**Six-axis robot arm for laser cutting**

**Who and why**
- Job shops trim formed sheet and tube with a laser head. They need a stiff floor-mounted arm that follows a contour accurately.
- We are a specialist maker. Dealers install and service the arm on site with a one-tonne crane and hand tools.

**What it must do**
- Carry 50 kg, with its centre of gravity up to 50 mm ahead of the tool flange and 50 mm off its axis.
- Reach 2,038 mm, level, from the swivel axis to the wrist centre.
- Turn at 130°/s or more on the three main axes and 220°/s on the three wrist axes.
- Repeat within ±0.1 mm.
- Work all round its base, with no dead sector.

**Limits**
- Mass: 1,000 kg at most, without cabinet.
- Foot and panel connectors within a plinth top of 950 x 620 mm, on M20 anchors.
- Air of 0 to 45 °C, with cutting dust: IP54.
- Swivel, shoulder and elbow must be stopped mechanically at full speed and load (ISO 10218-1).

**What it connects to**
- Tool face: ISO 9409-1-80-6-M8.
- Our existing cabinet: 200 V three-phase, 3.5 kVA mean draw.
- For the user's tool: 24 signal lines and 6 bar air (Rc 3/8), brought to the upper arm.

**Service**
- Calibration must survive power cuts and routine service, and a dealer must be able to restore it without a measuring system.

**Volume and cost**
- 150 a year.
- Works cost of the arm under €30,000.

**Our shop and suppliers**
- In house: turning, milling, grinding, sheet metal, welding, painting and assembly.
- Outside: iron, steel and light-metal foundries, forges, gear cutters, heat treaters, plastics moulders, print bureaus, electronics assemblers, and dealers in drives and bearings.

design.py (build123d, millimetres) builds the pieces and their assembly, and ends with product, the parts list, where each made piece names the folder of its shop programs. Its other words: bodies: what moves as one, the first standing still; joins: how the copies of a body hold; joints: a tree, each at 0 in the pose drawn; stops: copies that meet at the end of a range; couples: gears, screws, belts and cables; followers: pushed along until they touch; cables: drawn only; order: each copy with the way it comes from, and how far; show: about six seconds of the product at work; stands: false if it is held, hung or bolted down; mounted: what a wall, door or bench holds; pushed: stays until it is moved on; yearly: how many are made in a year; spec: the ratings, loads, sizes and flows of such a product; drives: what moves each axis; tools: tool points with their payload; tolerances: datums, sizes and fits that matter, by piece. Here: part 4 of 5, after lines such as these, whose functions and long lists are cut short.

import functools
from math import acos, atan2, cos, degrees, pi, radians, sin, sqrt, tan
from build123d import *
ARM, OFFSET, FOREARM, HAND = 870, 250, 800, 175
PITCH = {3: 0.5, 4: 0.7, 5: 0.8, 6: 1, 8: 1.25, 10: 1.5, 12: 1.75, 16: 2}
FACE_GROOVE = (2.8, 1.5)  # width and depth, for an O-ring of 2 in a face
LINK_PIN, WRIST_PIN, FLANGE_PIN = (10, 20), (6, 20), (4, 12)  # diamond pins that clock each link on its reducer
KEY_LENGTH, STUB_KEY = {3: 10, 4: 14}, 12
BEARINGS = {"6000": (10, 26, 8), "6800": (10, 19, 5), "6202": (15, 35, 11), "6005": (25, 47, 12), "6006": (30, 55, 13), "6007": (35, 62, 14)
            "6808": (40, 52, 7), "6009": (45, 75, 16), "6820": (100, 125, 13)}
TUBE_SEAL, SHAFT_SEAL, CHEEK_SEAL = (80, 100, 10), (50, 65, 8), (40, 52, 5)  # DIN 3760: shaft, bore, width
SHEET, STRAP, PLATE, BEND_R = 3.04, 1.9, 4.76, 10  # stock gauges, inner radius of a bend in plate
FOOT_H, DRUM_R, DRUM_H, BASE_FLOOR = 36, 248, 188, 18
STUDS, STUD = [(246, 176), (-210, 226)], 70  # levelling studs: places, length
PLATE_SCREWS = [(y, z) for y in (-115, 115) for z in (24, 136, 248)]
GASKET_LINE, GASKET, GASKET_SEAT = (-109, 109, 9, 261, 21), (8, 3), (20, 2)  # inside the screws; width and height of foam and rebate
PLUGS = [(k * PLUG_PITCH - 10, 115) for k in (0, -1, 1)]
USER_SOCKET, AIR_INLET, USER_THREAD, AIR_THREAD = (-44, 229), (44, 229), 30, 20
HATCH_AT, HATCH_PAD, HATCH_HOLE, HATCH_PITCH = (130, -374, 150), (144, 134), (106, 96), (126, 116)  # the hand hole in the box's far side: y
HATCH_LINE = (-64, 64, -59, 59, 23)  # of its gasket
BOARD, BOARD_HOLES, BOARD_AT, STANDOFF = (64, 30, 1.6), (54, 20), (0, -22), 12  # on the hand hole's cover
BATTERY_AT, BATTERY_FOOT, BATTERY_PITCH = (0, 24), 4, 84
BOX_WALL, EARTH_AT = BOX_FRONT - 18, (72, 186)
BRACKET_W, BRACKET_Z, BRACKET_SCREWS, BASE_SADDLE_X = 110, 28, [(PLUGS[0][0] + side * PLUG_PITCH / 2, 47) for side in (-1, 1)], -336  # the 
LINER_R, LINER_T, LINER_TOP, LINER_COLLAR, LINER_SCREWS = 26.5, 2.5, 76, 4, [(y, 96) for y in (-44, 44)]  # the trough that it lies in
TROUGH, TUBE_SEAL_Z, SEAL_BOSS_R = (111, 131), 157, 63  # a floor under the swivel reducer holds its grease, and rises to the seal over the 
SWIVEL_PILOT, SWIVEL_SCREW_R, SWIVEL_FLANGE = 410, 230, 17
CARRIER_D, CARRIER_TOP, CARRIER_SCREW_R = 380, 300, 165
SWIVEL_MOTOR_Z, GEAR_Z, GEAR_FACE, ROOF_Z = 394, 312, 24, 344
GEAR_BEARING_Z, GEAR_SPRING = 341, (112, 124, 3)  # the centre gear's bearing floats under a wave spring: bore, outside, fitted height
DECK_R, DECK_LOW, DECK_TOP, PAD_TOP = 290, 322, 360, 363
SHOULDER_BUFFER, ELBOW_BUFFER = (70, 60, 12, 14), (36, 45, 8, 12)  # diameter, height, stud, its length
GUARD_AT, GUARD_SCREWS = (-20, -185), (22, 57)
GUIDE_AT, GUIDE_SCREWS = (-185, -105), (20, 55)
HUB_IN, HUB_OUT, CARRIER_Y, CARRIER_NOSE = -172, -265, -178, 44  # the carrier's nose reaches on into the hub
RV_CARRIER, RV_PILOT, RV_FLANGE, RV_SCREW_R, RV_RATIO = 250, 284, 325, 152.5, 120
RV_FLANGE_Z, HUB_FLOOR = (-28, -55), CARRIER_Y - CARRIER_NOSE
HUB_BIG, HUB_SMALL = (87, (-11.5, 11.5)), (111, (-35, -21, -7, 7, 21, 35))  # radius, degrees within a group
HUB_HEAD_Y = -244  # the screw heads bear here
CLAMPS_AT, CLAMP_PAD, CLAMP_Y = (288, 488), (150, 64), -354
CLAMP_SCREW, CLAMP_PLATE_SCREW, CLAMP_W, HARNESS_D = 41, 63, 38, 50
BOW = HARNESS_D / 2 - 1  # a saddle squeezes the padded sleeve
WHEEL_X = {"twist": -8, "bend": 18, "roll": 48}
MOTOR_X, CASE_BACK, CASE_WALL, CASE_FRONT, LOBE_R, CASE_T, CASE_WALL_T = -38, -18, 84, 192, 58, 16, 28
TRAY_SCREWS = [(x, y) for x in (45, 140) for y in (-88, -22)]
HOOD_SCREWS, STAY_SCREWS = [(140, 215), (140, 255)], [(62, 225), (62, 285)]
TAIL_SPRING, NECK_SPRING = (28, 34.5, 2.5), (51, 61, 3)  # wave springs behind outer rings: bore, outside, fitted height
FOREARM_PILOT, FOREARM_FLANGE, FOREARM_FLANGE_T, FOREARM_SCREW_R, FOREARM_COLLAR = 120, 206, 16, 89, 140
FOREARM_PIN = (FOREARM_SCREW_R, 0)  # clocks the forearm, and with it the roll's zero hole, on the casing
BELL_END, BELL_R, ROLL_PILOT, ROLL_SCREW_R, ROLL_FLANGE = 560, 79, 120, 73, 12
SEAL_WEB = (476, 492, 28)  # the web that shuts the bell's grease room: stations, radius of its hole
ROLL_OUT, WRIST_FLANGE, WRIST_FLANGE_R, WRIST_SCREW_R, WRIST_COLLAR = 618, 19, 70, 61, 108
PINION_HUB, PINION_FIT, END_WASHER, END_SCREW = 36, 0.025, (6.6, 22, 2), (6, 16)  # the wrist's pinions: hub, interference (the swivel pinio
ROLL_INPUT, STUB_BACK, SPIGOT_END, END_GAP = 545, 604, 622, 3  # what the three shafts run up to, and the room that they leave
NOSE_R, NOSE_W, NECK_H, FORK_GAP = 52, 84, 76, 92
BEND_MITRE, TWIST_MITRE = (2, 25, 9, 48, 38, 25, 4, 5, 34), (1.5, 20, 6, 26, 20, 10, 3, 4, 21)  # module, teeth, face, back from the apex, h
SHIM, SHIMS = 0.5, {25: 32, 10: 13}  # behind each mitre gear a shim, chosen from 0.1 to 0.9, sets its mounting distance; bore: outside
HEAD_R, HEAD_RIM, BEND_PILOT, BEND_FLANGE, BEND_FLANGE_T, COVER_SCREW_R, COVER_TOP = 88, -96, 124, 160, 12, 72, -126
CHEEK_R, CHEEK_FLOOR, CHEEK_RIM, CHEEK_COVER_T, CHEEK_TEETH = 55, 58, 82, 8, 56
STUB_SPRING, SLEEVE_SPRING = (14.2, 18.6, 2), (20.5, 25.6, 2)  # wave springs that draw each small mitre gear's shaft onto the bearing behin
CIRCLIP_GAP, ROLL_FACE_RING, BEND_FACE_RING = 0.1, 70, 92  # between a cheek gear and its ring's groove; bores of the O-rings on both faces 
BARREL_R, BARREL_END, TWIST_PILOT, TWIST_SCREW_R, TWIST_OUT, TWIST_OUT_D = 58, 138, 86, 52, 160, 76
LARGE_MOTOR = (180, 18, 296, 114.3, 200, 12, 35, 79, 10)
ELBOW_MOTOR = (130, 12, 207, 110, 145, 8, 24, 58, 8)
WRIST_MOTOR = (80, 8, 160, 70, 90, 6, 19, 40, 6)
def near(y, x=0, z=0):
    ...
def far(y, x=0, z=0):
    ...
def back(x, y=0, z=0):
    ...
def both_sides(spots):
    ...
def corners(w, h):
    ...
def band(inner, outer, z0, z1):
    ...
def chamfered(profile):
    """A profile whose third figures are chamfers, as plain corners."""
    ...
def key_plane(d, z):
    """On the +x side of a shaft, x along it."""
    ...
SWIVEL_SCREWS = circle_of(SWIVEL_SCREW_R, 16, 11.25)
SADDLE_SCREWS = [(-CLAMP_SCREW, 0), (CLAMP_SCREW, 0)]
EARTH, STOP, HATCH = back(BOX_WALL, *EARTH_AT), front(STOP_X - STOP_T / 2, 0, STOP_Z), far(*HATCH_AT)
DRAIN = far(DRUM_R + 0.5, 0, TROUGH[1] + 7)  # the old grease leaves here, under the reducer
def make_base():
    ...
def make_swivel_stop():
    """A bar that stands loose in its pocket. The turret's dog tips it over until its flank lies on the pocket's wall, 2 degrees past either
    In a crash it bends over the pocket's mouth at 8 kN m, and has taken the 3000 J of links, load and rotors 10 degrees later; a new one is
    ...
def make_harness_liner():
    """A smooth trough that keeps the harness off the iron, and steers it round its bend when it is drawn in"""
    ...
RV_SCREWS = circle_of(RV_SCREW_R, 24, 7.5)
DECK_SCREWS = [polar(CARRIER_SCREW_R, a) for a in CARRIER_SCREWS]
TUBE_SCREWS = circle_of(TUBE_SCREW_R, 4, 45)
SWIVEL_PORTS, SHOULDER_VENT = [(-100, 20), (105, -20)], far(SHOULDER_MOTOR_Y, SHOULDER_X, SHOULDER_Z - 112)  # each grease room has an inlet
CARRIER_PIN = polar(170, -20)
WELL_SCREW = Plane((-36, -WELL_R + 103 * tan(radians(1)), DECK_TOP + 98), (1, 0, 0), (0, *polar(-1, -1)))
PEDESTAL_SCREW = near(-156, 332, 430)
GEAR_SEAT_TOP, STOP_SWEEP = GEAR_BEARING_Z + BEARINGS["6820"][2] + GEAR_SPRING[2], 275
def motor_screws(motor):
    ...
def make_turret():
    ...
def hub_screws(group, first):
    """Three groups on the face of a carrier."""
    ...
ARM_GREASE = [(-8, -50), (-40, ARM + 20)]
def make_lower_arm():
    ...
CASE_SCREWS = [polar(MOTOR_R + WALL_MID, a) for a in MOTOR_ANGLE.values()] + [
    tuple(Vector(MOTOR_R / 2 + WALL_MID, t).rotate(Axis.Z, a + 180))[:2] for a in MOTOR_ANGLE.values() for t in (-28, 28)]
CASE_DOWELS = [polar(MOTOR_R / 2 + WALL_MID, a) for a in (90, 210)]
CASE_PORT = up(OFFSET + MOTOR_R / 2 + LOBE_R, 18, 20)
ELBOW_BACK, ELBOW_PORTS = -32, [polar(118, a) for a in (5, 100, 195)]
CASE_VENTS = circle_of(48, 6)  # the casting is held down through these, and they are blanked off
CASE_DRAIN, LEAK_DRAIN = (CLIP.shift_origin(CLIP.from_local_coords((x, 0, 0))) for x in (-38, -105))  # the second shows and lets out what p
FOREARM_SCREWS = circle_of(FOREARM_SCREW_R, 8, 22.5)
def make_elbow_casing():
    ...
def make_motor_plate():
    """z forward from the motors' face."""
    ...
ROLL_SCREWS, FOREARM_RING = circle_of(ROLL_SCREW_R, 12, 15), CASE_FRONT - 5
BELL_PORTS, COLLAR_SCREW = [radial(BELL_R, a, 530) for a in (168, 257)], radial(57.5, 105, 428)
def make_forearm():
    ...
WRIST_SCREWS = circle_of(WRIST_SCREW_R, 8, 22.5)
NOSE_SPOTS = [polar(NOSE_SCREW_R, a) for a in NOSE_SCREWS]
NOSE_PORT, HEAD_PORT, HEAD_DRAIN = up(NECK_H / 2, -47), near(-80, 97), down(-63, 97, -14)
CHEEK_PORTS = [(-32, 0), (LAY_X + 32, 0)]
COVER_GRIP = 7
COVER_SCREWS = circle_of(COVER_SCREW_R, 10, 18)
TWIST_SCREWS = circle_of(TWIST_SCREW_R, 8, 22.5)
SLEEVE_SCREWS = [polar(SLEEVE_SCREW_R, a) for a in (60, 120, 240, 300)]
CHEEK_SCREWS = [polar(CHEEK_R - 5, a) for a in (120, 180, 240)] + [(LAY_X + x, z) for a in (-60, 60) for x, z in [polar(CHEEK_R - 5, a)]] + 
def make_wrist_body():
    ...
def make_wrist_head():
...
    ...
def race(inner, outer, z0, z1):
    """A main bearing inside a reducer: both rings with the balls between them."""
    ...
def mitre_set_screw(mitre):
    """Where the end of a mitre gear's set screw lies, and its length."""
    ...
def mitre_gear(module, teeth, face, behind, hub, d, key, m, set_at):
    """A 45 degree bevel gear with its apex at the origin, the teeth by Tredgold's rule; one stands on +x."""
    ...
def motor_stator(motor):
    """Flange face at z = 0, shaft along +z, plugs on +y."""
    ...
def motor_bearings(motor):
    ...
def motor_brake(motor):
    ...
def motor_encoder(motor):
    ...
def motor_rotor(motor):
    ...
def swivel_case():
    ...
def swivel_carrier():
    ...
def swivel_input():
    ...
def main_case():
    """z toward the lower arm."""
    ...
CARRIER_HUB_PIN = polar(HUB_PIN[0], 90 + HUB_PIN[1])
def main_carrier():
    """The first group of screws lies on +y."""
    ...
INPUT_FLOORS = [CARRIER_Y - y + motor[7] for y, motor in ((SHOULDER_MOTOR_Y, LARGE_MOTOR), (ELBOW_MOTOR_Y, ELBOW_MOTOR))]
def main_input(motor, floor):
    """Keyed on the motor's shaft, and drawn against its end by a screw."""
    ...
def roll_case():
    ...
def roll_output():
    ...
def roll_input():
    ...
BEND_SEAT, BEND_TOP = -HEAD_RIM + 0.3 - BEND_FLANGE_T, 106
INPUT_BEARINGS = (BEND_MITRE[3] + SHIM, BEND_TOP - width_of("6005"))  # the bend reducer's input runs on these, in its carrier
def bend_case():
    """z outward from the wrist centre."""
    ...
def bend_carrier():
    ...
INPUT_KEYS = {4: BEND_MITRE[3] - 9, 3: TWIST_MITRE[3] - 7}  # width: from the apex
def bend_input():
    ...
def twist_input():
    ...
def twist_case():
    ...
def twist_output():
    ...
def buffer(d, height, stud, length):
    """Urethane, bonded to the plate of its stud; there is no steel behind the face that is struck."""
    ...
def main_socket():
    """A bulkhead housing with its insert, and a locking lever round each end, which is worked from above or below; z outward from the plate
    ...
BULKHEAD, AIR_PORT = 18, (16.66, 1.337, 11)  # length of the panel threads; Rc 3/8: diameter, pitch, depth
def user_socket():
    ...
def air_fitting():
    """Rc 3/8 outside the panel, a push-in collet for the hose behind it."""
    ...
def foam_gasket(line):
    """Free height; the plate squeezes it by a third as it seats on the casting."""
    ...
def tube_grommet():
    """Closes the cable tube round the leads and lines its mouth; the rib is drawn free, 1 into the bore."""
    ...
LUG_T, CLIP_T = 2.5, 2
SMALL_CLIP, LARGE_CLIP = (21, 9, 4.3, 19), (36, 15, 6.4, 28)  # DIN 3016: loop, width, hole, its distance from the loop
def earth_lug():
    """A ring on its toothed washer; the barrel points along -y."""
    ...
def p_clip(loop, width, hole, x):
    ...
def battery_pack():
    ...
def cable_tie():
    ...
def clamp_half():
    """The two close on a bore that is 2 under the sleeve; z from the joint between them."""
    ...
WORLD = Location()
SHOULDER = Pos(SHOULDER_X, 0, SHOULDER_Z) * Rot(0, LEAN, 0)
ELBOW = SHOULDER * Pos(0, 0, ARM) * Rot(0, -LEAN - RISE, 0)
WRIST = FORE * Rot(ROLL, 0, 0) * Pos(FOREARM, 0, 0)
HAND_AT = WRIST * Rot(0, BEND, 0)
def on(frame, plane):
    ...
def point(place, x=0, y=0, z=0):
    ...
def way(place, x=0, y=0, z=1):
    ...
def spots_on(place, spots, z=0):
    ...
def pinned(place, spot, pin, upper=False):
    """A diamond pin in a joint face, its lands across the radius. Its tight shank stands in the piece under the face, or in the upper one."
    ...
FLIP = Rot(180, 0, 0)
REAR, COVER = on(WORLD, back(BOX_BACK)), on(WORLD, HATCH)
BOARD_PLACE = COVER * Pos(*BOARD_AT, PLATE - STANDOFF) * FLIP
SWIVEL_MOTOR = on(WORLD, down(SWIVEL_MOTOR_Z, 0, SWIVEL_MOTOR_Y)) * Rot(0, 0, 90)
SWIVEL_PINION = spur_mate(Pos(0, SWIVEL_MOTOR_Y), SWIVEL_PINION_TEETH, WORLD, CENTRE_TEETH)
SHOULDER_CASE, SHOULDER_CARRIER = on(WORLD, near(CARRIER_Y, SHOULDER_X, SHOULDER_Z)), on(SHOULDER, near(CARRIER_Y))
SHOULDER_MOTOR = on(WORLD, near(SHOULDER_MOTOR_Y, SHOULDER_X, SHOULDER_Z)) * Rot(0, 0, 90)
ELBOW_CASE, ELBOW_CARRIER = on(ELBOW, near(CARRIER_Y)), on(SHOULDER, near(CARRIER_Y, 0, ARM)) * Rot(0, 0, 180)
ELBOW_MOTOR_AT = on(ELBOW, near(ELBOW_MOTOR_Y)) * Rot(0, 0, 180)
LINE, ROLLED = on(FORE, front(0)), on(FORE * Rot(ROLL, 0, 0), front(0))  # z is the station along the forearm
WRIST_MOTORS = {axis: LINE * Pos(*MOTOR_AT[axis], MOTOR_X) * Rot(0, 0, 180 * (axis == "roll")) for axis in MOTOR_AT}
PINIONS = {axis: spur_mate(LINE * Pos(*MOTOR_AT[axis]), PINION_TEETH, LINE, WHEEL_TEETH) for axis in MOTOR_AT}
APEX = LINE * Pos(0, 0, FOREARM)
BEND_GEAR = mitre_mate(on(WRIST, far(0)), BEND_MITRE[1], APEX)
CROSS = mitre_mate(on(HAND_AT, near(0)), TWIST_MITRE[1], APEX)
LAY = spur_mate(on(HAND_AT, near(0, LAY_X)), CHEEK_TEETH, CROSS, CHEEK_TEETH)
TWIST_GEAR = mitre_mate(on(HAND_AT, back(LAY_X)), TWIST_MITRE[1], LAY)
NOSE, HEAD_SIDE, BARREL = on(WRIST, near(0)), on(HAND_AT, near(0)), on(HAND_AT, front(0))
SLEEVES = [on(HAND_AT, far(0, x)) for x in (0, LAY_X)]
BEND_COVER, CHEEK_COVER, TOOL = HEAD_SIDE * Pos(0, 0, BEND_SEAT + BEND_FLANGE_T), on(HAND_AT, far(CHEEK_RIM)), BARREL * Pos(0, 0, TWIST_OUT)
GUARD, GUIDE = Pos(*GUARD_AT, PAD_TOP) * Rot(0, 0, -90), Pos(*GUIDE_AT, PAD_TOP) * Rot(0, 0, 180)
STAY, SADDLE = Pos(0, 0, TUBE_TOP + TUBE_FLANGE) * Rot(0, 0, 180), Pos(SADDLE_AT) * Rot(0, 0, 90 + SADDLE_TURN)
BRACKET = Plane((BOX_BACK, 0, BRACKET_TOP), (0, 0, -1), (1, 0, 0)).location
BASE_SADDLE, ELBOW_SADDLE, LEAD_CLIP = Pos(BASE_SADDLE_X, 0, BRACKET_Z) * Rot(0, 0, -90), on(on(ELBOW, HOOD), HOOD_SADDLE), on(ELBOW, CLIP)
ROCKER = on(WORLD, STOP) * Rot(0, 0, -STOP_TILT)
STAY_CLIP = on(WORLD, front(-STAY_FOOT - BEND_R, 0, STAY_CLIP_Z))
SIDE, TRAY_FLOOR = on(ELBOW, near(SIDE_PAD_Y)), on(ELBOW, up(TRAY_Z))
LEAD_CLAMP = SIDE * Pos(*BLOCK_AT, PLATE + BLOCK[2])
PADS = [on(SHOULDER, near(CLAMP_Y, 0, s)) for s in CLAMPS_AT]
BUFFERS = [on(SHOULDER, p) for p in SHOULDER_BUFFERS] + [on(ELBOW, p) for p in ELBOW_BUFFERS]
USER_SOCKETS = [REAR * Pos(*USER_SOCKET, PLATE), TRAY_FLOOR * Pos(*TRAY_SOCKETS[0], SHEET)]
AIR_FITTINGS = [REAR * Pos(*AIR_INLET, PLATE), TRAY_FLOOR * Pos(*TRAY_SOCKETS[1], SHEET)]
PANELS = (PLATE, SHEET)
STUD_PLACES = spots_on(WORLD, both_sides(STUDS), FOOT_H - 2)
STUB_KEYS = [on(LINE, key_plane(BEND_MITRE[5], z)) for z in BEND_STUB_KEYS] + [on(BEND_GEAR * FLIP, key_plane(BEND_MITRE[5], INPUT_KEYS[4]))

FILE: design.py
WHEEL_KEYS = [on(LINE, key_plane(bore_of(b), WHEEL_KEY[axis])) for axis, b in (("roll", "6009"), ("bend", "6006"), ("twist", "6202"))]
SMALL_KEYS = [on(LINE, key_plane(10, z)) for z in TWIST_STUB_KEYS] + [on(p * FLIP, key_plane(10, z)) for p in (CROSS, LAY) for z in CROSS_KEYS] + [on(TWIST_GEAR * FLIP, key_plane(10, INPUT_KEYS[3]))]
MITRES = {"Bend": (BEND_MITRE, (APEX, BEND_GEAR)), "Twist": (TWIST_MITRE, (APEX, CROSS, LAY, TWIST_GEAR))}
PLUGS_M8 = spots_on(WORLD, SWIVEL_PORTS, DECK_TOP) + [on(ELBOW, p) for p in (CASE_PORT, CASE_DRAIN)] + [on(LINE, p) for p in BELL_PORTS] + [on(ELBOW, LEAK_DRAIN)]
PLUGS_M6 = [BEND_COVER * Pos(0, 0, HEAD_RIM - 0.3 - COVER_TOP), *spots_on(CHEEK_COVER, CHEEK_PORTS, CHEEK_COVER_T), on(HAND_AT, HEAD_PORT)]
BLANKS = [on(WORLD, DRAIN), on(WRIST, NOSE_PORT), on(HAND_AT, HEAD_DRAIN), *spots_on(on(ELBOW, back(CASE_WALL, 0, OFFSET)), CASE_VENTS)]
LINK_PINS = [pinned(Pos(0, 0, CARRIER_TOP), CARRIER_PIN, LINK_PIN), *[pinned(p * Pos(0, 0, CARRIER_NOSE), CARRIER_HUB_PIN, LINK_PIN) for p in (SHOULDER_CARRIER, ELBOW_CARRIER)]]
CHEEK_RING = NOSE_W / 2 - CHEEK_SEAL[2] - width_of("6808")
PLUGS_M10 = spots_on(on(SHOULDER, near(HUB_OUT)), ARM_GREASE) + spots_on(on(ELBOW, far(ELBOW_BACK)), ELBOW_PORTS) + [on(WORLD, SHOULDER_VENT)]
HUB_GRIP = CARRIER_Y - HUB_HEAD_Y
SHAFT_ENDS = [p * Pos(0, 0, WRIST_SHAFT_END) for p in PINIONS.values()]
WRIST_PINS = [LINE * Pos(*CASE_DOWELS[1], CASE_BACK - 10) * Rot(0, 0, 60), pinned(ROLLED * Pos(0, 0, ROLL_OUT), (0, WRIST_SCREW_R), WRIST_PIN, upper=True), pinned(LINE * Pos(0, 0, CASE_FRONT), FOREARM_PIN, WRIST_PIN)]

def headed(stations):
    """Stations are (body, point) or (body, point, direction); without one the cable heads from the point before to the point after."""
    spots = [Vector(s[1]) for s in stations]
    legs = [(b - a).normalized() for a, b in zip(spots, spots[1:])]
    return [[s[0], p, Vector(s[2] if len(s) > 2 else before + after).normalized()] for s, p, before, after in zip(stations, spots, legs[:1] + legs, legs + legs[-1:])]


def clamped(body, saddle):
    return [(body, point(saddle, 0, s, BOW), way(saddle, 0, 1, 0)) for s in (-24, 24)]


def on_turret(*points):
    return [("turret", p) for p in points]


def on_casing(*points):
    return [("upper arm", point(ELBOW, *p)) for p in points]


HARNESS_Y, TIE_GAP = CLAMP_Y - PLATE - BOW, 38  # a tie closes the sleeve on each side of the arm's clamps, and two more on its way to the elbow's hub
# The shoulder's loop is long enough to bend on 3.5 diameters or more over the whole range
SLEEVE = headed([
    ("turret", (22, -12, 444), Vector(-0.15, -0.1, 1)), *clamped("turret", SADDLE),
    *on_turret((-214, -58, 478), (-246, -116, 412), (-234, -210, 388), (-150, -317, 406), (-50, -350, 460), (41, -343, 500), (138, -355, 512), (232, -396, 549)),
    ("lower arm", point(SHOULDER, -16, -442, -7)), ("lower arm", point(SHOULDER, 20, -430, 100)),
    *[("lower arm", point(SHOULDER, 0, HARNESS_Y, s), way(SHOULDER)) for s in (CLAMPS_AT[0] - TIE_GAP, CLAMPS_AT[1] + TIE_GAP)],
    ("lower arm", point(SHOULDER, -26, -410, 665)), ("lower arm", point(SHOULDER, -22, -416, 746)), ("lower arm", point(SHOULDER, -5, -346, 866)),
    *on_casing((68, -331, 48), (208, -352, 100)), *clamped("upper arm", ELBOW_SADDLE), *on_casing((268, -188, 282))])
TIES = [SHOULDER * Pos(0, HARNESS_Y, s + side * TIE_GAP) * Rot(0, 0, 180) for s in CLAMPS_AT for side in (-1, 1)] + [Plane(spot, z_dir=heading).location for _, spot, heading in SLEEVE[-8:-6]]

LINER_FACE = on(WORLD, back(BOX_WALL - LINER_COLLAR))

# Socket cap screws, class 12.9, with thread lock: thread, length, body, places
SCREWS = {
    "Connector plate screw": (6, 12, "base", spots_on(REAR, PLATE_SCREWS, PLATE)),
    "Earth screw": (6, 12, "base", [on(WORLD, EARTH.offset(LUG_T))]),
    "Bracket screw": (6, 20, "base", spots_on(REAR, BRACKET_SCREWS, PLATE)),
    "Base saddle screw": (6, 8, "base", spots_on(BASE_SADDLE, SADDLE_SCREWS, STRAP)),
    "Liner screw": (6, 16, "base", spots_on(LINER_FACE, LINER_SCREWS, END_WASHER[2])),
    "Hatch screw": (6, 12, "base", spots_on(COVER, corners(*HATCH_PITCH), PLATE)),
    "Socket screw": (4, 8, "base", spots_on(REAR, PLUG_SPOTS, PLATE + 4)),
    "Battery screw": (4, 8, "base", [p * FLIP for p in spots_on(COVER, BATTERY_SCREWS, -BATTERY_FOOT)]),
    "Board screw": (3, 8, "base", spots_on(BOARD_PLACE, corners(*BOARD_HOLES), BOARD[2])),
    "Swivel case screw": (16, 40, "base", spots_on(WORLD, SWIVEL_SCREWS, DRUM_H + SWIVEL_FLANGE)),
    "Centre gear screw": (6, 30, "swivel input", spots_on(WORLD, GEAR_SCREWS, GEAR_Z + GEAR_FACE - 7)),
    "Swivel carrier screw": (16, 80, "turret", spots_on(WORLD, DECK_SCREWS, DECK_TOP - 10)),
    "Cable tube screw": (5, 14, "turret", spots_on(STAY, TUBE_SCREWS[1:3])),
    "Stay screw": (5, 16, "turret", spots_on(STAY, TUBE_SCREWS[::3], PLATE)),
    "Saddle screw": (6, 16, "turret", spots_on(SADDLE, SADDLE_SCREWS, STRAP)),
    "Stay clip screw": (6, 16, "turret", [STAY_CLIP * Pos(0, 0, CLIP_T)]),
    "Swivel motor screw": (12, 35, "turret", spots_on(SWIVEL_MOTOR * FLIP, motor_screws(LARGE_MOTOR), LARGE_MOTOR[1])),
    "Shoulder case screw": (12, 45, "turret", spots_on(SHOULDER_CASE, RV_SCREWS, RV_FLANGE_Z[0])),
    "Shoulder motor screw": (12, 35, "turret", spots_on(SHOULDER_MOTOR * FLIP, motor_screws(LARGE_MOTOR), LARGE_MOTOR[1])),
    "Shoulder input screw": (8, 25, "shoulder rotor", [SHOULDER_CASE * Pos(0, 0, INPUT_FLOORS[0] + 10)]),
    "Elbow input screw": (8, 25, "elbow rotor", [ELBOW_CASE * Pos(0, 0, INPUT_FLOORS[1] + 10)]),
    "Guard screw": (8, 16, "turret", spots_on(GUARD, [(s, 0) for s in GUARD_SCREWS], PLATE) + spots_on(GUIDE, [(s, 0) for s in GUIDE_SCREWS], PLATE)),
    "Spare screw": (8, 12, "turret", [on(WORLD, p) for p in (WELL_SCREW, PEDESTAL_SCREW)]),
    "Large hub screw": (16, 50, "lower arm", [p for hub in (SHOULDER_CARRIER, ELBOW_CARRIER) for p in spots_on(hub, hub_screws(HUB_BIG, 90), HUB_GRIP)]),
    "Small hub screw": (12, 45, "lower arm", [p for hub in (SHOULDER_CARRIER, ELBOW_CARRIER) for p in spots_on(hub, hub_screws(HUB_SMALL, 90), HUB_GRIP)]),
    "Clamp plate screw": (6, 12, "lower arm", [p for pad in PADS for p in spots_on(pad, [(-CLAMP_PLATE_SCREW, 0), (CLAMP_PLATE_SCREW, 0)], PLATE)]),
    "Clamp screw": (6, 16, "lower arm", [p for pad in PADS for p in spots_on(pad, SADDLE_SCREWS, PLATE + STRAP)]),
    "Elbow case screw": (12, 45, "upper arm", spots_on(ELBOW_CASE, RV_SCREWS, RV_FLANGE_Z[0])),
    "Elbow motor screw": (8, 25, "upper arm", spots_on(ELBOW_MOTOR_AT * FLIP, motor_screws(ELBOW_MOTOR), ELBOW_MOTOR[1])),
    "Collar screw": (8, 12, "upper arm", [on(LINE, COLLAR_SCREW)]),
    "Motor plate screw": (6, 25, "upper arm", [p * FLIP for p in spots_on(LINE, CASE_SCREWS, MOTOR_X + 7)]),
    "Wrist motor screw": (6, 20, "upper arm", [p for motor in WRIST_MOTORS.values() for p in spots_on(motor * FLIP, motor_screws(WRIST_MOTOR), WRIST_MOTOR[1])]),
    "Forearm screw": (10, 35, "upper arm", spots_on(LINE, FOREARM_SCREWS, CASE_FRONT + FOREARM_FLANGE_T)),
    "Roll case screw": (5, 20, "upper arm", spots_on(LINE, ROLL_SCREWS, BELL_END + ROLL_FLANGE)),
    "Hood screw": (8, 16, "upper arm", spots_on(SIDE, HOOD_SCREWS + STAY_SCREWS, PLATE)),
    "Hood saddle screw": (6, 16, "upper arm", [p * FLIP for p in spots_on(ELBOW_SADDLE, SADDLE_SCREWS, -PLATE)]),
    "Clip screw": (4, 8, "upper arm", [LEAD_CLIP * Pos(0, 0, CLIP_T)]),
    "Tray screw": (8, 16, "upper arm", spots_on(TRAY_FLOOR, TRAY_SCREWS, SHEET)),
    "Lead clamp screw": (4, 35, "upper arm", spots_on(LEAD_CLAMP, BLOCK_SCREWS, BLOCK[2] - 6)),
    "Wrist body screw": (6, 30, "wrist body", spots_on(ROLLED, WRIST_SCREWS, ROLL_OUT + WRIST_FLANGE)),
    "Bend carrier screw": (8, 80, "wrist body", spots_on(NOSE, NOSE_SPOTS, BEND_TOP)),
    "Bend cover screw": (6, 30, "head", spots_on(BEND_COVER, COVER_SCREWS, COVER_GRIP)),
    "Sleeve screw": (4, 14, "head", [p for sleeve in SLEEVES for p in spots_on(sleeve, SLEEVE_SCREWS, SLEEVE_TOP)]),
    "Cheek cover screw": (4, 12, "head", spots_on(CHEEK_COVER, CHEEK_SCREWS, CHEEK_COVER_T - 4)),
    "Twist case screw": (5, 25, "head", spots_on(BARREL, TWIST_SCREWS, BARREL_END + 12)),
    "Tool flange screw": (5, 16, "flange", spots_on(TOOL, TOOL_SCREWS, HAND - TWIST_OUT - 6)),
}


def screws(name):
    m, length, _, places = SCREWS[name]
    return [place * cap_screw(m, length) for place in places]


def mitre_screws(axis):
    mitre, places = MITRES[axis]
    plane, length = mitre_set_screw(mitre)
    return [on(place, plane) * set_screw(mitre[7], length) for place in places]


def at_each(places, piece):
    return [place * piece for place in places]


if __name__ == "__main__":
    large = [part(LARGE_MOTOR) for part in (motor_stator, motor_brake, motor_encoder, motor_rotor)]
    main_places, swivel_rotor = (SHOULDER_CASE, ELBOW_CASE), SWIVEL_PINION * Pos(0, 0, SWIVEL_MOTOR_Z) * FLIP
    stub_places, sleeve_places = [LINE * Pos(0, 0, z) for z in STUB_BEARINGS], [s * Pos(0, 0, z) for s in SLEEVES for z in SLEEVE_BEARINGS]
    neck_places, twist_places = ([LINE * Pos(0, 0, z) for z in pair] for pair in (NECK_BEARINGS, (WHEEL_X["bend"], CASE_BACK - width_of("6202"))))
    assembly = Compound(children=[
        WORLD * make_base(),  # Base-1
        *at_each(spots_on(WORLD, both_sides(STUDS), STUD), set_screw(16, STUD)),  # Levelling stud
        *at_each(STUD_PLACES, plain(band(17, 30, 0, 3))),  # Stud washer
        *at_each([p * Pos(0, 0, 3) for p in STUD_PLACES], nut(16, 24, 14.8)),  # Stud nut
        on(WORLD, EARTH) * earth_lug(),  # Earth lug-1
        WORLD * make_harness_liner(),  # Harness liner-1
        *at_each(spots_on(LINER_FACE, LINER_SCREWS), plain(band(*END_WASHER[:2], 0, END_WASHER[2]))),  # Liner washer
        REAR * foam_gasket(GASKET_LINE),  # Plate gasket-1
        REAR * make_connector_plate(),  # Connector plate-1
        *at_each(spots_on(REAR, PLUGS, PLATE), main_socket()),  # Main socket
        *at_each(USER_SOCKETS, user_socket()),  # User socket
        *at_each([p * Pos(0, 0, -t) * FLIP for p, t in zip(USER_SOCKETS, PANELS)], nut(USER_THREAD, 36, 5)),  # User socket nut
        *at_each(AIR_FITTINGS, air_fitting()),  # Air fitting
        *at_each([p * Pos(0, 0, -t) * FLIP for p, t in zip(AIR_FITTINGS, PANELS)], nut(AIR_THREAD, 24, 5)),  # Air fitting nut
        COVER * foam_gasket(HATCH_LINE),  # Hatch gasket-1
        COVER * make_hatch_cover(),  # Hatch cover-1
        *at_each([p * FLIP for p in spots_on(COVER, BOARD_SPOTS, PLATE)], plain(band(3, 4.2, 0, STANDOFF))),  # Standoff
        BOARD_PLACE * make_battery_board(),  # Battery board-1
        COVER * Pos(*BATTERY_AT) * FLIP * battery_pack(),  # Battery pack-1
        BRACKET * make_harness_bracket(),  # Harness bracket-1
        *at_each([p * FLIP for p in spots_on(REAR, BRACKET_SCREWS, -PLATE)], lock_nut()),  # Bracket nut
        # swivel
        ROCKER * make_swivel_stop(),  # Swivel stop-1
        Pos(0, 0, TUBE_SEAL_Z) * FLIP * lip_seal(*TUBE_SEAL),  # Tube seal-1
        WORLD * swivel_case(),  # Swivel reducer case-1
        WORLD * swivel_carrier(),  # Swivel reducer carrier-1
        WORLD * swivel_input(),  # Swivel reducer input-1
        *at_each([Pos(0, 0, z) for z in (140, 235)], race(320.2, 360, 0, 25)),  # Swivel main bearing
        WORLD * plain(band(CARRIER_D + 0.1, 398, 268, 280)),  # Swivel lip seal-1
        Pos(0, 0, 177.1) * o_ring(405.1, 3),  # Swivel pilot O-ring-1
        Pos(0, 0, CARRIER_TOP - 1.15) * o_ring(300, 3),  # Swivel carrier O-ring-1
        *at_each([Pos(0, 0, z) for z in TUBE_RINGS], o_ring(80, 2)),  # Cable tube O-ring
        *at_each(LINK_PINS, diamond_pin(*LINK_PIN)),  # Link pin
        WORLD * make_centre_gear(),  # Centre gear-1
        Pos(0, 0, GEAR_BEARING_Z) * ring_of("6820", "inner"),  # Centre gear bearing inner-1
        Pos(0, 0, GEAR_BEARING_Z) * ring_of("6820", "outer"),  # Centre gear bearing outer-1
        Pos(0, 0, GEAR_SEAT_TOP - GEAR_SPRING[2] - 0.1) * wave_spring(*GEAR_SPRING),  # Centre gear spring-1
        WORLD * make_turret(),  # Turret-1
        WORLD * make_cable_tube(),  # Cable tube-1
        WORLD * tube_grommet(),  # Tube grommet-1
        SWIVEL_PINION * make_swivel_pinion(),  # Swivel pinion-1
        on(SWIVEL_PINION, set_screw_plane(LARGE_MOTOR[6] / 2 + 10, SWIVEL_SET[1])) * set_screw(8, 10),  # Swivel set screw-1
        *at_each((SWIVEL_MOTOR, SHOULDER_MOTOR), large[0]),  # Large motor stator
        *at_each((SWIVEL_MOTOR, SHOULDER_MOTOR), large[1]),  # Large motor brake
        *at_each((SWIVEL_MOTOR, SHOULDER_MOTOR), large[2]),  # Large motor encoder
        *at_each((swivel_rotor, SHOULDER_MOTOR), large[3]),  # Large motor rotor
        GUARD * make_harness_guard(),  # Harness guard-1
        GUIDE * make_harness_guide(),  # Harness guide-1
        STAY * make_harness_stay(),  # Harness stay-1
        STAY_CLIP * p_clip(*LARGE_CLIP),  # Stay clip-1
        STAY_CLIP * Pos(0, 0, -PLATE) * FLIP * lock_nut(),  # Stay clip nut-1
        *at_each([p * FLIP for p in spots_on(SADDLE, SADDLE_SCREWS, -PLATE)] + spots_on(ELBOW_SADDLE, SADDLE_SCREWS, STRAP), lock_nut()),  # Saddle nut
        *at_each(BUFFERS[:2], buffer(*SHOULDER_BUFFER)),  # Shoulder buffer
        *at_each(BUFFERS[2:], buffer(*ELBOW_BUFFER)),  # Elbow buffer
        # shoulder and elbow
        *at_each(main_places, main_case()),  # Main reducer case
        *at_each((SHOULDER_CARRIER, ELBOW_CARRIER), main_carrier()),  # Main reducer carrier
        SHOULDER_CASE * Rot(0, 0, 90) * main_input(LARGE_MOTOR, INPUT_FLOORS[0]),  # Shoulder input gear-1
        ELBOW_CASE * Rot(0, 0, 180) * main_input(ELBOW_MOTOR, INPUT_FLOORS[1]),  # Elbow input gear-1
        *at_each([p * Pos(0, 0, z) for p in main_places for z in (-52, -118)], race(216.2, 252, 0, 20)),  # Main bearing
        *at_each(main_places, plain(band(RV_CARRIER + 0.1, 266, -21, -11))),  # Main lip seal
        *at_each([p * Pos(0, 0, -65.1) for p in main_places], o_ring(279.1, 3)),  # Main pilot O-ring
        *at_each([p * Pos(0, 0, CARRIER_NOSE - 0.95) for p in main_places], o_ring(145, 2.5)),  # Main carrier O-ring
        SHOULDER * make_lower_arm(),  # Lower arm-1
        *at_each(PADS, make_clamp_plate()),  # Clamp plate
        *at_each([*[p * Pos(0, 0, PLATE) for p in PADS], SADDLE, ELBOW_SADDLE, BASE_SADDLE], make_harness_clamp()),  # Harness clamp
        *at_each(TIES, cable_tie()),  # Sleeve tie
        ELBOW * make_elbow_casing(),  # Elbow casing-1
        ELBOW_MOTOR_AT * motor_stator(ELBOW_MOTOR),  # Elbow motor stator-1
        ELBOW_MOTOR_AT * motor_brake(ELBOW_MOTOR),  # Elbow motor brake-1
        ELBOW_MOTOR_AT * motor_encoder(ELBOW_MOTOR),  # Elbow motor encoder-1
        ELBOW_MOTOR_AT * motor_rotor(ELBOW_MOTOR),  # Elbow motor rotor-1
        on(ELBOW, HOOD) * make_elbow_hood(),  # Elbow hood-1
        on(ELBOW, TRAY) * make_user_tray(),  # User tray-1
        SIDE * make_lead_stay(),  # Lead stay-1
        *at_each((LEAD_CLAMP * FLIP, LEAD_CLAMP), clamp_half()),  # Lead clamp
        LEAD_CLIP * p_clip(*SMALL_CLIP),  # Lead clip-1
        # wrist drives behind the elbow: roll, bend, twist
        LINE * Pos(0, 0, MOTOR_X) * make_motor_plate(),  # Motor plate-1
        LINE * Pos(*CASE_DOWELS[0], CASE_BACK - 10) * plain(chamfered([(0, 0), (3, 0, 0.6), (3, 20, 0.6), (0, 20)])),  # Dowel-1
        *at_each(WRIST_PINS, diamond_pin(*WRIST_PIN)),  # Diamond pin
        *at_each(WRIST_MOTORS.values(), motor_stator(WRIST_MOTOR)),  # Wrist motor stator
        *at_each(WRIST_MOTORS.values(), motor_brake(WRIST_MOTOR)),  # Wrist motor brake
        *at_each(WRIST_MOTORS.values(), motor_encoder(WRIST_MOTOR)),  # Wrist motor encoder
        *at_each([p * Pos(0, 0, MOTOR_X) for p in PINIONS.values()], motor_rotor(WRIST_MOTOR)),  # Wrist motor rotor
        *at_each([p * Pos(0, 0, z) for p in WRIST_MOTORS.values() for z in motor_bearings(WRIST_MOTOR)], plain(band(WRIST_MOTOR[6] + 0.1, WRIST_MOTOR[6] + 12.3, 0, 5))),  # Wrist motor ball cage
        PINIONS["roll"] * make_roll_pinion(),  # Roll pinion-1
        PINIONS["bend"] * make_bend_pinion(),  # Bend pinion-1
        PINIONS["twist"] * make_twist_pinion(),  # Twist pinion-1
        *at_each(SHAFT_ENDS, plain(band(*END_WASHER[:2], 0, END_WASHER[2]))),  # Pinion washer
        *at_each([p * Pos(0, 0, END_WASHER[2]) for p in SHAFT_ENDS], cap_screw(*END_SCREW)),  # Pinion screw
        LINE * make_roll_wheel(),  # Roll wheel-1
        LINE * make_bend_wheel(),  # Bend wheel-1
        LINE * make_twist_wheel(),  # Twist wheel-1
        LINE * make_roll_shaft(),  # Roll shaft-1
        LINE * make_bend_shaft(),  # Bend shaft-1
        LINE * make_twist_shaft(),  # Twist shaft-1
        *at_each(WHEEL_KEYS, parallel_key(4, KEY_LENGTH[4])),  # Wheel key
        LINE * Pos(0, 0, CASE_WALL) * ring_of("6009", "inner"),  # Roll shaft bearing inner-1
        LINE * Pos(0, 0, CASE_WALL) * ring_of("6009", "outer"),  # Roll shaft bearing outer-1
        LINE * Pos(0, 0, WHEEL_X["roll"]) * ring_of("6006", "inner"),  # Bend shaft bearing inner-1
        LINE * Pos(0, 0, WHEEL_X["roll"]) * ring_of("6006", "outer"),  # Bend shaft bearing outer-1
        *at_each(twist_places, ring_of("6202", "inner")),  # Twist shaft bearing inner
        *at_each(twist_places, ring_of("6202", "outer")),  # Twist shaft bearing outer
        LINE * Pos(0, 0, CASE_BACK - width_of("6202") - TAIL_SPRING[2] - 0.1) * wave_spring(*TAIL_SPRING),  # Tail spring-1
        *at_each((LINE * Pos(0, 0, SHAFT_SEALS[0]), LINE * Pos(0, 0, SEAL_WEB[1]) * FLIP), lip_seal(*SHAFT_SEAL)),  # Roll shaft seal
        # forearm and roll
        LINE * make_forearm(),  # Forearm-1
        LINE * Pos(0, 0, FOREARM_RING) * o_ring(116, 2),  # Forearm O-ring-1
        LINE * roll_case(),  # Roll reducer case-1
        ROLLED * roll_output(),  # Roll reducer output-1
        LINE * roll_input(),  # Roll reducer input-1
        LINE * Pos(0, 0, 552.4) * o_ring(116, 2),  # Roll O-ring-1
        ROLLED * Pos(0, 0, ROLL_OUT - FACE_GROOVE[1] / 2) * o_ring(ROLL_FACE_RING, 2),  # Roll output O-ring-1
        # wrist
        WRIST * make_wrist_body(),  # Wrist body-1
        LINE * make_bend_stub(),  # Bend stub-1
        LINE * make_twist_stub(),  # Twist stub-1
        *at_each(STUB_KEYS, parallel_key(4, STUB_KEY)),  # Stub key
        *at_each(SMALL_KEYS, parallel_key(3, KEY_LENGTH[3])),  # Small key
        *at_each(neck_places, ring_of("6007", "inner")),  # Neck bearing inner
        *at_each(neck_places, ring_of("6007", "outer")),  # Neck bearing outer
        LINE * Pos(0, 0, SPIGOT_END - 0.1) * wave_spring(*NECK_SPRING),  # Neck spring-1
        *at_each(stub_places, ring_of("6800", "inner")),  # Stub bearing inner
        *at_each(stub_places, ring_of("6800", "cage")),  # Stub bearing cage
        *at_each(stub_places, ring_of("6800", "outer")),  # Stub bearing outer
        LINE * Pos(0, 0, STUB_SPRING_SEAT - STUB_SPRING[2] - 0.1) * wave_spring(*STUB_SPRING),  # Stub spring-1
        *at_each(MITRES["Bend"][1], mitre_gear(*BEND_MITRE)),  # Bend mitre gear
        *at_each(MITRES["Twist"][1], mitre_gear(*TWIST_MITRE)),  # Twist mitre gear
        *mitre_screws("Bend"),  # Bend mitre set screw
        *mitre_screws("Twist"),  # Twist mitre set screw
        *at_each([p * Pos(0, 0, -BEND_MITRE[3] - SHIM) for p in MITRES["Bend"][1]], shim(25)),  # Bend shim
        *at_each([p * Pos(0, 0, -TWIST_MITRE[3] - SHIM) for p in MITRES["Twist"][1]], shim(10)),  # Twist shim
        HEAD_SIDE * bend_case(),  # Bend reducer case-1
        NOSE * bend_carrier(),  # Bend reducer carrier-1
        BEND_GEAR * FLIP * bend_input(),  # Bend reducer input-1
        *at_each([NOSE * Pos(0, 0, z) for z in INPUT_BEARINGS], ring_of("6005", "inner")),  # Bend input bearing inner
        *at_each([NOSE * Pos(0, 0, z) for z in INPUT_BEARINGS], ring_of("6005", "outer")),  # Bend input bearing outer
        NOSE * Pos(0, 0, BEND_TOP) * circlip(25),  # Bend input circlip-1
        HEAD_SIDE * Pos(0, 0, 77.4) * o_ring(120, 2),  # Bend O-ring-1
        NOSE * Pos(0, 0, (NOSE_W + FACE_GROOVE[1]) / 2) * o_ring(BEND_FACE_RING, 2),  # Bend carrier O-ring-1
        HAND_AT * make_wrist_head(),  # Wrist head-1
        BEND_COVER * make_bend_cover(),  # Bend cover-1
        SLEEVES[0] * Pos(0, 0, CHEEK_RING) * ring_of("6808", "inner"),  # Cheek bearing inner-1
        SLEEVES[0] * Pos(0, 0, CHEEK_RING) * ring_of("6808", "outer"),  # Cheek bearing outer-1
        SLEEVES[0] * Pos(0, 0, NOSE_W / 2 - CHEEK_SEAL[2]) * lip_seal(*CHEEK_SEAL),  # Cheek seal-1
        *at_each(SLEEVES, make_bearing_sleeve()),  # Bearing sleeve
        *at_each(sleeve_places, ring_of("6000", "inner")),  # Sleeve bearing inner
        *at_each(sleeve_places, ring_of("6000", "outer")),  # Sleeve bearing outer
        *at_each([s * Pos(0, 0, SLEEVE_SPRING_SEAT - 0.1) for s in SLEEVES], wave_spring(*SLEEVE_SPRING)),  # Sleeve spring
        *at_each((CROSS * FLIP, LAY * FLIP), make_cross_shaft()),  # Cross shaft

        *at_each([p * Pos(0, 0, -CHEEK_GEAR_END) for p in (CROSS, LAY)], make_cheek_gear()),  # Cheek gear
        *at_each([p * FLIP * Pos(0, 0, CIRCLIP_Y) for p in (CROSS, LAY)], circlip(10)),  # Circlip
        CHEEK_COVER * make_cheek_cover(),  # Cheek cover-1
        BARREL * twist_case(),  # Twist reducer case-1
        BARREL * twist_output(),  # Twist reducer output-1
        TWIST_GEAR * FLIP * twist_input(),  # Twist wave generator-1
        BARREL * Pos(0, 0, 129.4) * o_ring(82, 2),  # Twist O-ring-1
        TOOL * make_tool_flange(),  # Tool flange-1
        pinned(TOOL, FLANGE_PIN_AT, FLANGE_PIN, upper=True) * diamond_pin(*FLANGE_PIN),  # Flange pin-1
        *at_each(PLUGS_M10, grease_plug(10)),  # Hub grease plug
        *at_each(PLUGS_M8, grease_plug(8)),  # Grease plug
        *at_each(PLUGS_M6, grease_plug(6)),  # Wrist grease plug
        *at_each(BLANKS, set_screw(8, 8)),  # Blanking screw
        *screws("Connector plate screw"),  # Connector plate screw
        *screws("Earth screw"),  # Earth screw
        *screws("Bracket screw"),  # Bracket screw
        *screws("Base saddle screw"),  # Base saddle screw
        *screws("Liner screw"),  # Liner screw
        *screws("Hatch screw"),  # Hatch screw
        *screws("Socket screw"),  # Socket screw
        *screws("Battery screw"),  # Battery screw
        *screws("Board screw"),  # Board screw
        *screws("Swivel case screw"),  # Swivel case screw
        *screws("Centre gear screw"),  # Centre gear screw
        *screws("Swivel carrier screw"),  # Swivel carrier screw
        *screws("Cable tube screw"),  # Cable tube screw
        *screws("Stay screw"),  # Stay screw
        *screws("Saddle screw"),  # Saddle screw
        *screws("Stay clip screw"),  # Stay clip screw
        *screws("Swivel motor screw"),  # Swivel motor screw
        *screws("Shoulder case screw"),  # Shoulder case screw
        *screws("Shoulder motor screw"),  # Shoulder motor screw
        *screws("Shoulder input screw"),  # Shoulder input screw
        *screws("Elbow input screw"),  # Elbow input screw
        *screws("Guard screw"),  # Guard screw
        *screws("Spare screw"),  # Spare screw
        *screws("Large hub screw"),  # Large hub screw
        *screws("Small hub screw"),  # Small hub screw
        *screws("Clamp plate screw"),  # Clamp plate screw
        *screws("Clamp screw"),  # Clamp screw
        *screws("Elbow case screw"),  # Elbow case screw
        *screws("Elbow motor screw"),  # Elbow motor screw
        *screws("Collar screw"),  # Collar screw
        *screws("Motor plate screw"),  # Motor plate screw
        *screws("Wrist motor screw"),  # Wrist motor screw
        *screws("Forearm screw"),  # Forearm screw
        *screws("Roll case screw"),  # Roll case screw
        *screws("Hood screw"),  # Hood screw
        *screws("Hood saddle screw"),  # Hood saddle screw
        *screws("Clip screw"),  # Clip screw
        *screws("Tray screw"),  # Tray screw
        *screws("Lead clamp screw"),  # Lead clamp screw
        *screws("Wrist body screw"),  # Wrist body screw
        *screws("Bend carrier screw"),  # Bend carrier screw
        *screws("Bend cover screw"),  # Bend cover screw
        *screws("Sleeve screw"),  # Sleeve screw
        *screws("Cheek cover screw"),  # Cheek cover screw
        *screws("Twist case screw"),  # Twist case screw
        *screws("Tool flange screw"),  # Tool flange screw
    ])


# ================================================================ the product
BLUE, BLACK, STEEL = "#3f7cc8 paint", "#2b2523 paint", "steel"
GEAR_STEEL = "case-hardening steel 16MnCr5"
# The A356 castings come from the foundry heat-treated to T6, a step that their routes leave out
# After the quench all spur gears have their flanks ground to ISO 1328 grade 6, on a gear grinder outside the shop: their routes hob them to the ground size
MADE = {
    ("cast iron", BLUE): ["Base"],
    ("ductile iron", BLUE): ["Turret", "Lower arm"],
    ("aluminium A356", BLUE): ["Elbow casing", "Forearm", "Wrist body", "Wrist head"],
    ("aluminium 6061-T6", BLUE): ["Motor plate", "Bend cover", "Cheek cover"],
    ("steel C45", "#d8b830 zinc steel"): ["Tool flange"],
    (GEAR_STEEL, STEEL): ["Centre gear", "Swivel pinion", "Roll pinion", "Bend pinion", "Twist pinion", "Roll wheel", "Bend wheel", "Twist wheel", "Cheek gear"],
    ("alloy steel 42CrMo4", STEEL): ["Roll shaft", "Bend shaft", "Twist shaft", "Bend stub", "Twist stub", "Cross shaft"],
    ("steel C45", STEEL): ["Cable tube", "Bearing sleeve"],
    ("structural steel S355", BLUE): ["Connector plate", "Hatch cover"],
    ("structural steel S355", BLACK): ["Swivel stop", "Harness guard", "Harness guide", "Elbow hood", "Lead stay", "Clamp plate"],
    ("structural steel S355", "zinc steel"): ["Harness stay", "Harness bracket"],
    ("mild steel S235", BLACK): ["User tray"],
    ("steel DC01", "zinc steel"): ["Harness clamp"],
    ("PA12", "white plastic"): ["Harness liner"],
    ("FR4", "green"): ["Battery board"],
}


def thread(d, spots, top, depth, male=False, pitch=None):
    return [{"male": male, "d": d, "pitch": pitch or PITCH[d], "from": [x, y, top], "to": [x, y, top - depth]} for x, y in spots]


def unit(name, finish, *parts, material="steel"):
    """The parts (piece, grams, threads) of one bought unit."""
    return {piece: {"bought": name, "material": material, "finish": finish, "grams": grams, **({"threads": threads[0]} if threads else {})} for piece, grams, *threads in parts}


def mitre_unit(axis, grams):
    module, teeth, _, _, hub, d, _, m, set_at = MITRES[axis][0]
    hole = [{"male": False, "d": m, "pitch": PITCH[m], "from": [0, hub / 2, -set_at], "to": [0, d / 2, -set_at]}]
    return {**unit(f"mitre gear module {module}, {teeth} teeth, carburised and ground, bore {d} with keyway and tapped hole", STEEL, (f"{axis} mitre gear", grams, hole)),
            f"{axis} mitre set screw": {"bought": f"ISO4026 M{m}x{mitre_set_screw(MITRES[axis][0])[1]}"}}


def motor_unit(prefix, size, name, grams):
    fixed = [(f"{prefix} motor {part}", round(grams * share)) for part, share in (("stator", 0.58), ("brake", 0.16), ("encoder", 0.03))]
    return unit(name, BLACK, *fixed, (f"{prefix} motor rotor", round(grams * 0.23), thread(8 if size[6] > 20 else 6, [(0, 0)], size[7], 19)))


CREEP_FREE = ", creep-free with O-rings in its outer ring"


def ball_bearing(prefix, size, grams, kind="", parts=(("inner", 0.3), ("outer", 0.7))):
    name = "deep groove ball bearing {}-2RS C3, {} x {} x {}".format(size, *BEARINGS[size]) + kind
    return unit(name, STEEL, *[(f"{prefix} {part}", round(grams * share, 1)) for part, share in parts])


SWIVEL_UNIT = "hollow two-stage cycloidal reducer, RV-400CS class, 3920 N m, 28 rpm, ratio 35, with angular contact main bearings"
MAIN_UNIT = "two-stage cycloidal reducer, RV-500N class, 4900 N m, ratio 120, with angular contact main bearings"
BEND_UNIT = "two-stage cycloidal reducer, RV-20E class, 167 N m, ratio 81, with angular contact main bearings, seal, and input shaft on two open 6005 bearings"
WRIST_SERVO = "AC servo motor 750 W 200 V, 2.4 N m, 5000 rpm, with shaft seal, 24 V brake 2.4 N m and absolute encoder"
PAINTED_OVER = [name + " screw" for name in ("Connector plate", "Hatch", "Swivel case", "Swivel carrier", "Large hub", "Small hub", "Motor plate", "Forearm", "Collar", "Roll case", "Wrist body", "Bend cover", "Cheek cover", "Twist case")]
BRIGHT = ["Clamp screw", "Spare screw"]
BOUGHT = {
    **motor_unit("Large", LARGE_MOTOR, "AC servo motor 5.5 kW 200 V, 35 N m, 3000 rpm, with shaft seal, 24 V brake 43 N m and absolute encoder", 29000),
    **motor_unit("Elbow", ELBOW_MOTOR, "AC servo motor 1.8 kW 200 V, 11.5 N m, 3000 rpm, with shaft seal, 24 V brake 19 N m and absolute encoder", 11000),
    **motor_unit("Wrist", WRIST_MOTOR, WRIST_SERVO, 3400), **unit(WRIST_SERVO, STEEL, ("Wrist motor ball cage", 15)),
    **unit(SWIVEL_UNIT, BLUE, ("Swivel reducer case", 54000)),
    **unit(SWIVEL_UNIT, STEEL, ("Swivel reducer carrier", 68000, thread(16, DECK_SCREWS, CARRIER_TOP, 34)), ("Swivel reducer input", 7000, thread(6, GEAR_SCREWS, GEAR_SEAT, 15)), ("Swivel main bearing", 3000)),
    **unit(SWIVEL_UNIT, "black rubber", ("Swivel lip seal", 250), material="rubber NBR"),
    **unit(MAIN_UNIT, "blackened steel", ("Main reducer case", 17500), ("Main reducer carrier", 40000, thread(16, hub_screws(HUB_BIG, 90), CARRIER_NOSE, 36) + thread(12, hub_screws(HUB_SMALL, 90), CARRIER_NOSE, 28))),
    **unit(MAIN_UNIT, STEEL, ("Shoulder input gear", 2200), ("Elbow input gear", 2400), ("Main bearing", 1600)), **unit(MAIN_UNIT, "black rubber", ("Main lip seal", 130), material="rubber NBR"),
    **unit("hollow cycloidal reducer, TwinSpin TS 140 H class, 200 N m, ratio 69, with seal and a radial and axial roller output bearing for 1160 N m of tilt", BLUE,
           ("Roll reducer case", 2000), ("Roll reducer output", 4100, thread(6, WRIST_SCREWS, ROLL_OUT, 15)), ("Roll reducer input", 1100)),
    **unit(BEND_UNIT, STEEL, ("Bend reducer case", 2000), ("Bend reducer carrier", 2400), ("Bend reducer input", 400), ("Bend input bearing inner", 24), ("Bend input bearing outer", 56), ("Bend input circlip", 2)),
    **unit("strain wave reducer size 25, ratio 80, with input shaft, cross roller bearing and seal", BLUE,
           ("Twist reducer case", 900), ("Twist reducer output", 900, thread(5, TOOL_SCREWS, TWIST_OUT, 11)), ("Twist wave generator", 58)),
    **mitre_unit("Bend", 170), **mitre_unit("Twist", 35), **unit("retaining ring DIN 471 10 x 1", "blackened steel", ("Circlip", 0.4), material="spring steel"),
    **ball_bearing("Centre gear bearing", "6820", 310), **ball_bearing("Roll shaft bearing", "6009", 240, CREEP_FREE), **ball_bearing("Bend shaft bearing", "6006", 116, CREEP_FREE),
    **ball_bearing("Twist shaft bearing", "6202", 45, CREEP_FREE), **ball_bearing("Neck bearing", "6007", 150, CREEP_FREE), **ball_bearing("Cheek bearing", "6808", 33),
    **ball_bearing("Sleeve bearing", "6000", 19), **ball_bearing("Stub bearing", "6800", 5.5, parts=(("inner", 0.3), ("cage", 0.15), ("outer", 0.55))),
    **{piece: {"bought": "bearing preload wave spring {} x {}, free height {}, {} N at {}".format(*size[:2], free, force, size[2]), "material": "spring steel", "finish": STEEL, "grams": grams, "flexible": True}
       for piece, size, free, force, grams in (("Tail spring", TAIL_SPRING, 4.5, 200, 1.5), ("Neck spring", NECK_SPRING, 5.5, 300, 3.5), ("Centre gear spring", GEAR_SPRING, 7, 400, 9),
                                               ("Stub spring", STUB_SPRING, 3.5, 40, 0.3), ("Sleeve spring", SLEEVE_SPRING, 3.5, 60, 0.6))},
    **{piece: {"bought": "shaft seal DIN 3760 A {} x {} x {}".format(*size), "material": "rubber " + rubber, "finish": "black rubber", "grams": grams}
       for piece, size, rubber, grams in (("Tube seal", TUBE_SEAL, "NBR", 40), ("Roll shaft seal", SHAFT_SEAL, "FKM", 22), ("Cheek seal", CHEEK_SEAL, "NBR", 11))},
    **{piece: {"bought": f"precision shim {d} x {SHIMS[d]} x {SHIM}, from a set in steps of 0.05", "material": "spring steel", "finish": STEEL, "grams": grams} for piece, d, grams in (("Bend shim", 25, 1.2), ("Twist shim", 10, 0.2))},
    **unit("parallel key DIN 6885 A 4 x 4 x 14", STEEL, ("Wheel key", 1.6)), **unit("parallel key DIN 6885 A 4 x 4 x 12", STEEL, ("Stub key", 1.4)),
    **unit("parallel key DIN 6885 A 3 x 3 x 10", STEEL, ("Small key", 0.65)),
    **{piece: {"bought": "ORING " + size, "material": "rubber NBR"} for piece, size in (
        ("Swivel pilot O-ring", "400x3"), ("Swivel carrier O-ring", "300x3"), ("Cable tube O-ring", "80x2"), ("Main pilot O-ring", "275x3"), ("Main carrier O-ring", "145x2.5"),
        ("Forearm O-ring", "116x2"), ("Roll O-ring", "116x2"), ("Bend O-ring", "120x2"), ("Twist O-ring", "82x2"),
        ("Roll output O-ring", f"{ROLL_FACE_RING}x2"), ("Bend carrier O-ring", f"{BEND_FACE_RING}x2"))},
    **unit("closed-cell EPDM foam tape 8 x 3, self-adhesive", "black rubber", ("Plate gasket", 3), ("Hatch gasket", 1.5), material="foam"),
    **unit("cable tie 200 x 4.8", "black plastic", ("Sleeve tie", 1.3), material="PA6"),
    **unit("washer ISO 7094 {} x {} x {}".format(*END_WASHER), "blackened steel", ("Pinion washer", 5.4), ("Liner washer", 5.4)),
    **{piece: unit(f"grease plug M{m} with bonded seal", finish, (piece, round(m ** 3 / 70), thread(m, [(0, 0)], 0, m, True)))[piece]
       for piece, m, finish in (("Hub grease plug", 10, "zinc steel"), ("Grease plug", 8, BLUE), ("Wrist grease plug", 6, BLUE))},
    **unit("split cable grommet for a bore of 73, fourteen leads, IP54", "black rubber", ("Tube grommet", 70), material="rubber EPDM"),
    **{piece: {"bought": "urethane buffer {} x {}, 60 Shore D, with stud M{} x {}".format(*size), "material": "TPU", "finish": "black rubber", "grams": grams, "threads": thread(size[2], [(0, 0)], 0, size[3], True)}
       for piece, size, grams in (("Shoulder buffer", SHOULDER_BUFFER, 380), ("Elbow buffer", ELBOW_BUFFER, 80))},
    **unit("Han 24 B bulkhead housing with flange gasket, two locking levers and frame for six modules, 830 V, contacts of 70, 40 and 10 A", "grey paint", ("Main socket", 420), material="aluminium A380"),
    **unit("round panel socket with panel seal, 24 poles, 60 V 3 A", "zinc steel", ("User socket", 60, thread(USER_THREAD, [(0, 0)], 0, BULKHEAD, True, 1.5)), material="zinc"),
    **unit("lock nut of the 24 pole socket", "zinc steel", ("User socket nut", 15, thread(USER_THREAD, [(0, 0)], 5, 5, False, 1.5))),
    **unit("bulkhead air fitting with panel seal, Rc 3/8 to push-in for 10 mm tube", "brass",
           ("Air fitting", 55, thread(AIR_THREAD, [(0, 0)], 0, BULKHEAD, True, 1) + thread(AIR_PORT[0], [(0, 0)], 14, AIR_PORT[2], False, AIR_PORT[1])), material="brass C360"),
    **unit("lock nut of the air fitting", "brass", ("Air fitting nut", 8, thread(AIR_THREAD, [(0, 0)], 5, 5, False, 1)), material="brass C360"),
    **unit("earthing ring lug M6 for 10 mm2, with toothed washer", "zinc steel", ("Earth lug", 6), material="copper"),
    **unit("rubber-lined P-clip DIN 3016, 21 x 9", "blackened steel", ("Lead clip", 8)), **unit("rubber-lined P-clip DIN 3016, 36 x 15", "blackened steel", ("Stay clip", 24)),
    "Battery pack": {"bought": "lithium encoder backup pack 3.6 V 5.4 Ah in holder, with protection and keyed plug", "material": "ABS", "finish": "black plastic", "grams": 70},
    "Lead clamp": {"bought": "half of a split hose clamp, bore 28", "material": "PP", "finish": "#2b2523 plastic", "grams": 28},
    "Levelling stud": {"bought": f"ISO4026 M16x{STUD}", "finish": "zinc steel"}, "Stud washer": {"bought": "ISO7089 M16", "finish": "zinc steel"}, "Stud nut": {"bought": "ISO4032 M16", "finish": "zinc steel"},
    **{name: {"bought": "ISO7040 M6", "finish": "zinc steel"} for name in ("Saddle nut", "Stay clip nut", "Bracket nut")},
    **{piece: {"bought": "diamond locating pin {} x {}, hardened and ground".format(*size), "material": "steel", "finish": STEEL, "grams": grams}
       for piece, size, grams in (("Link pin", LINK_PIN, 10), ("Diamond pin", WRIST_PIN, 3.6), ("Flange pin", FLANGE_PIN, 1))},
    "Blanking screw": {"bought": "ISO4026 M8x8", "finish": BLUE},
    "Standoff": {"bought": f"STANDOFF M3x{STANDOFF}"}, "Dowel": {"bought": "ISO2338 6x20"}, "Swivel set screw": {"bought": "ISO4026 M8x10"},
    "Pinion screw": {"bought": "ISO4762 M{}x{}".format(*END_SCREW), "finish": "blackened steel"},
    **{name: {"bought": f"ISO4762 M{m}x{length}", "finish": "#27508c paint" if name in PAINTED_OVER else "zinc steel" if name in BRIGHT else "blackened steel"}
       for name, (m, length, _, _) in SCREWS.items()},
}


def n(piece, *numbers):
    """Copies of a piece by number; with none, every screw of that name or the only copy."""
    return [f"{piece}-{k}" for k in numbers or range(1, len(SCREWS[piece][3]) + 1 if piece in SCREWS else 2)]


def each(*pieces):
    return [copy for piece in pieces for copy in n(piece)]


def motor(prefix, k):
    return [f"{prefix} motor {part}-{k}" for part in ("stator", "brake", "encoder")]


def rings(prefix, *numbers):
    return n(prefix + " inner", *numbers) + n(prefix + " outer", *numbers)


def mitre(axis, k):
    return n(axis + " shim", k) + n(axis + " mitre gear", k) + n(axis + " mitre set screw", k)
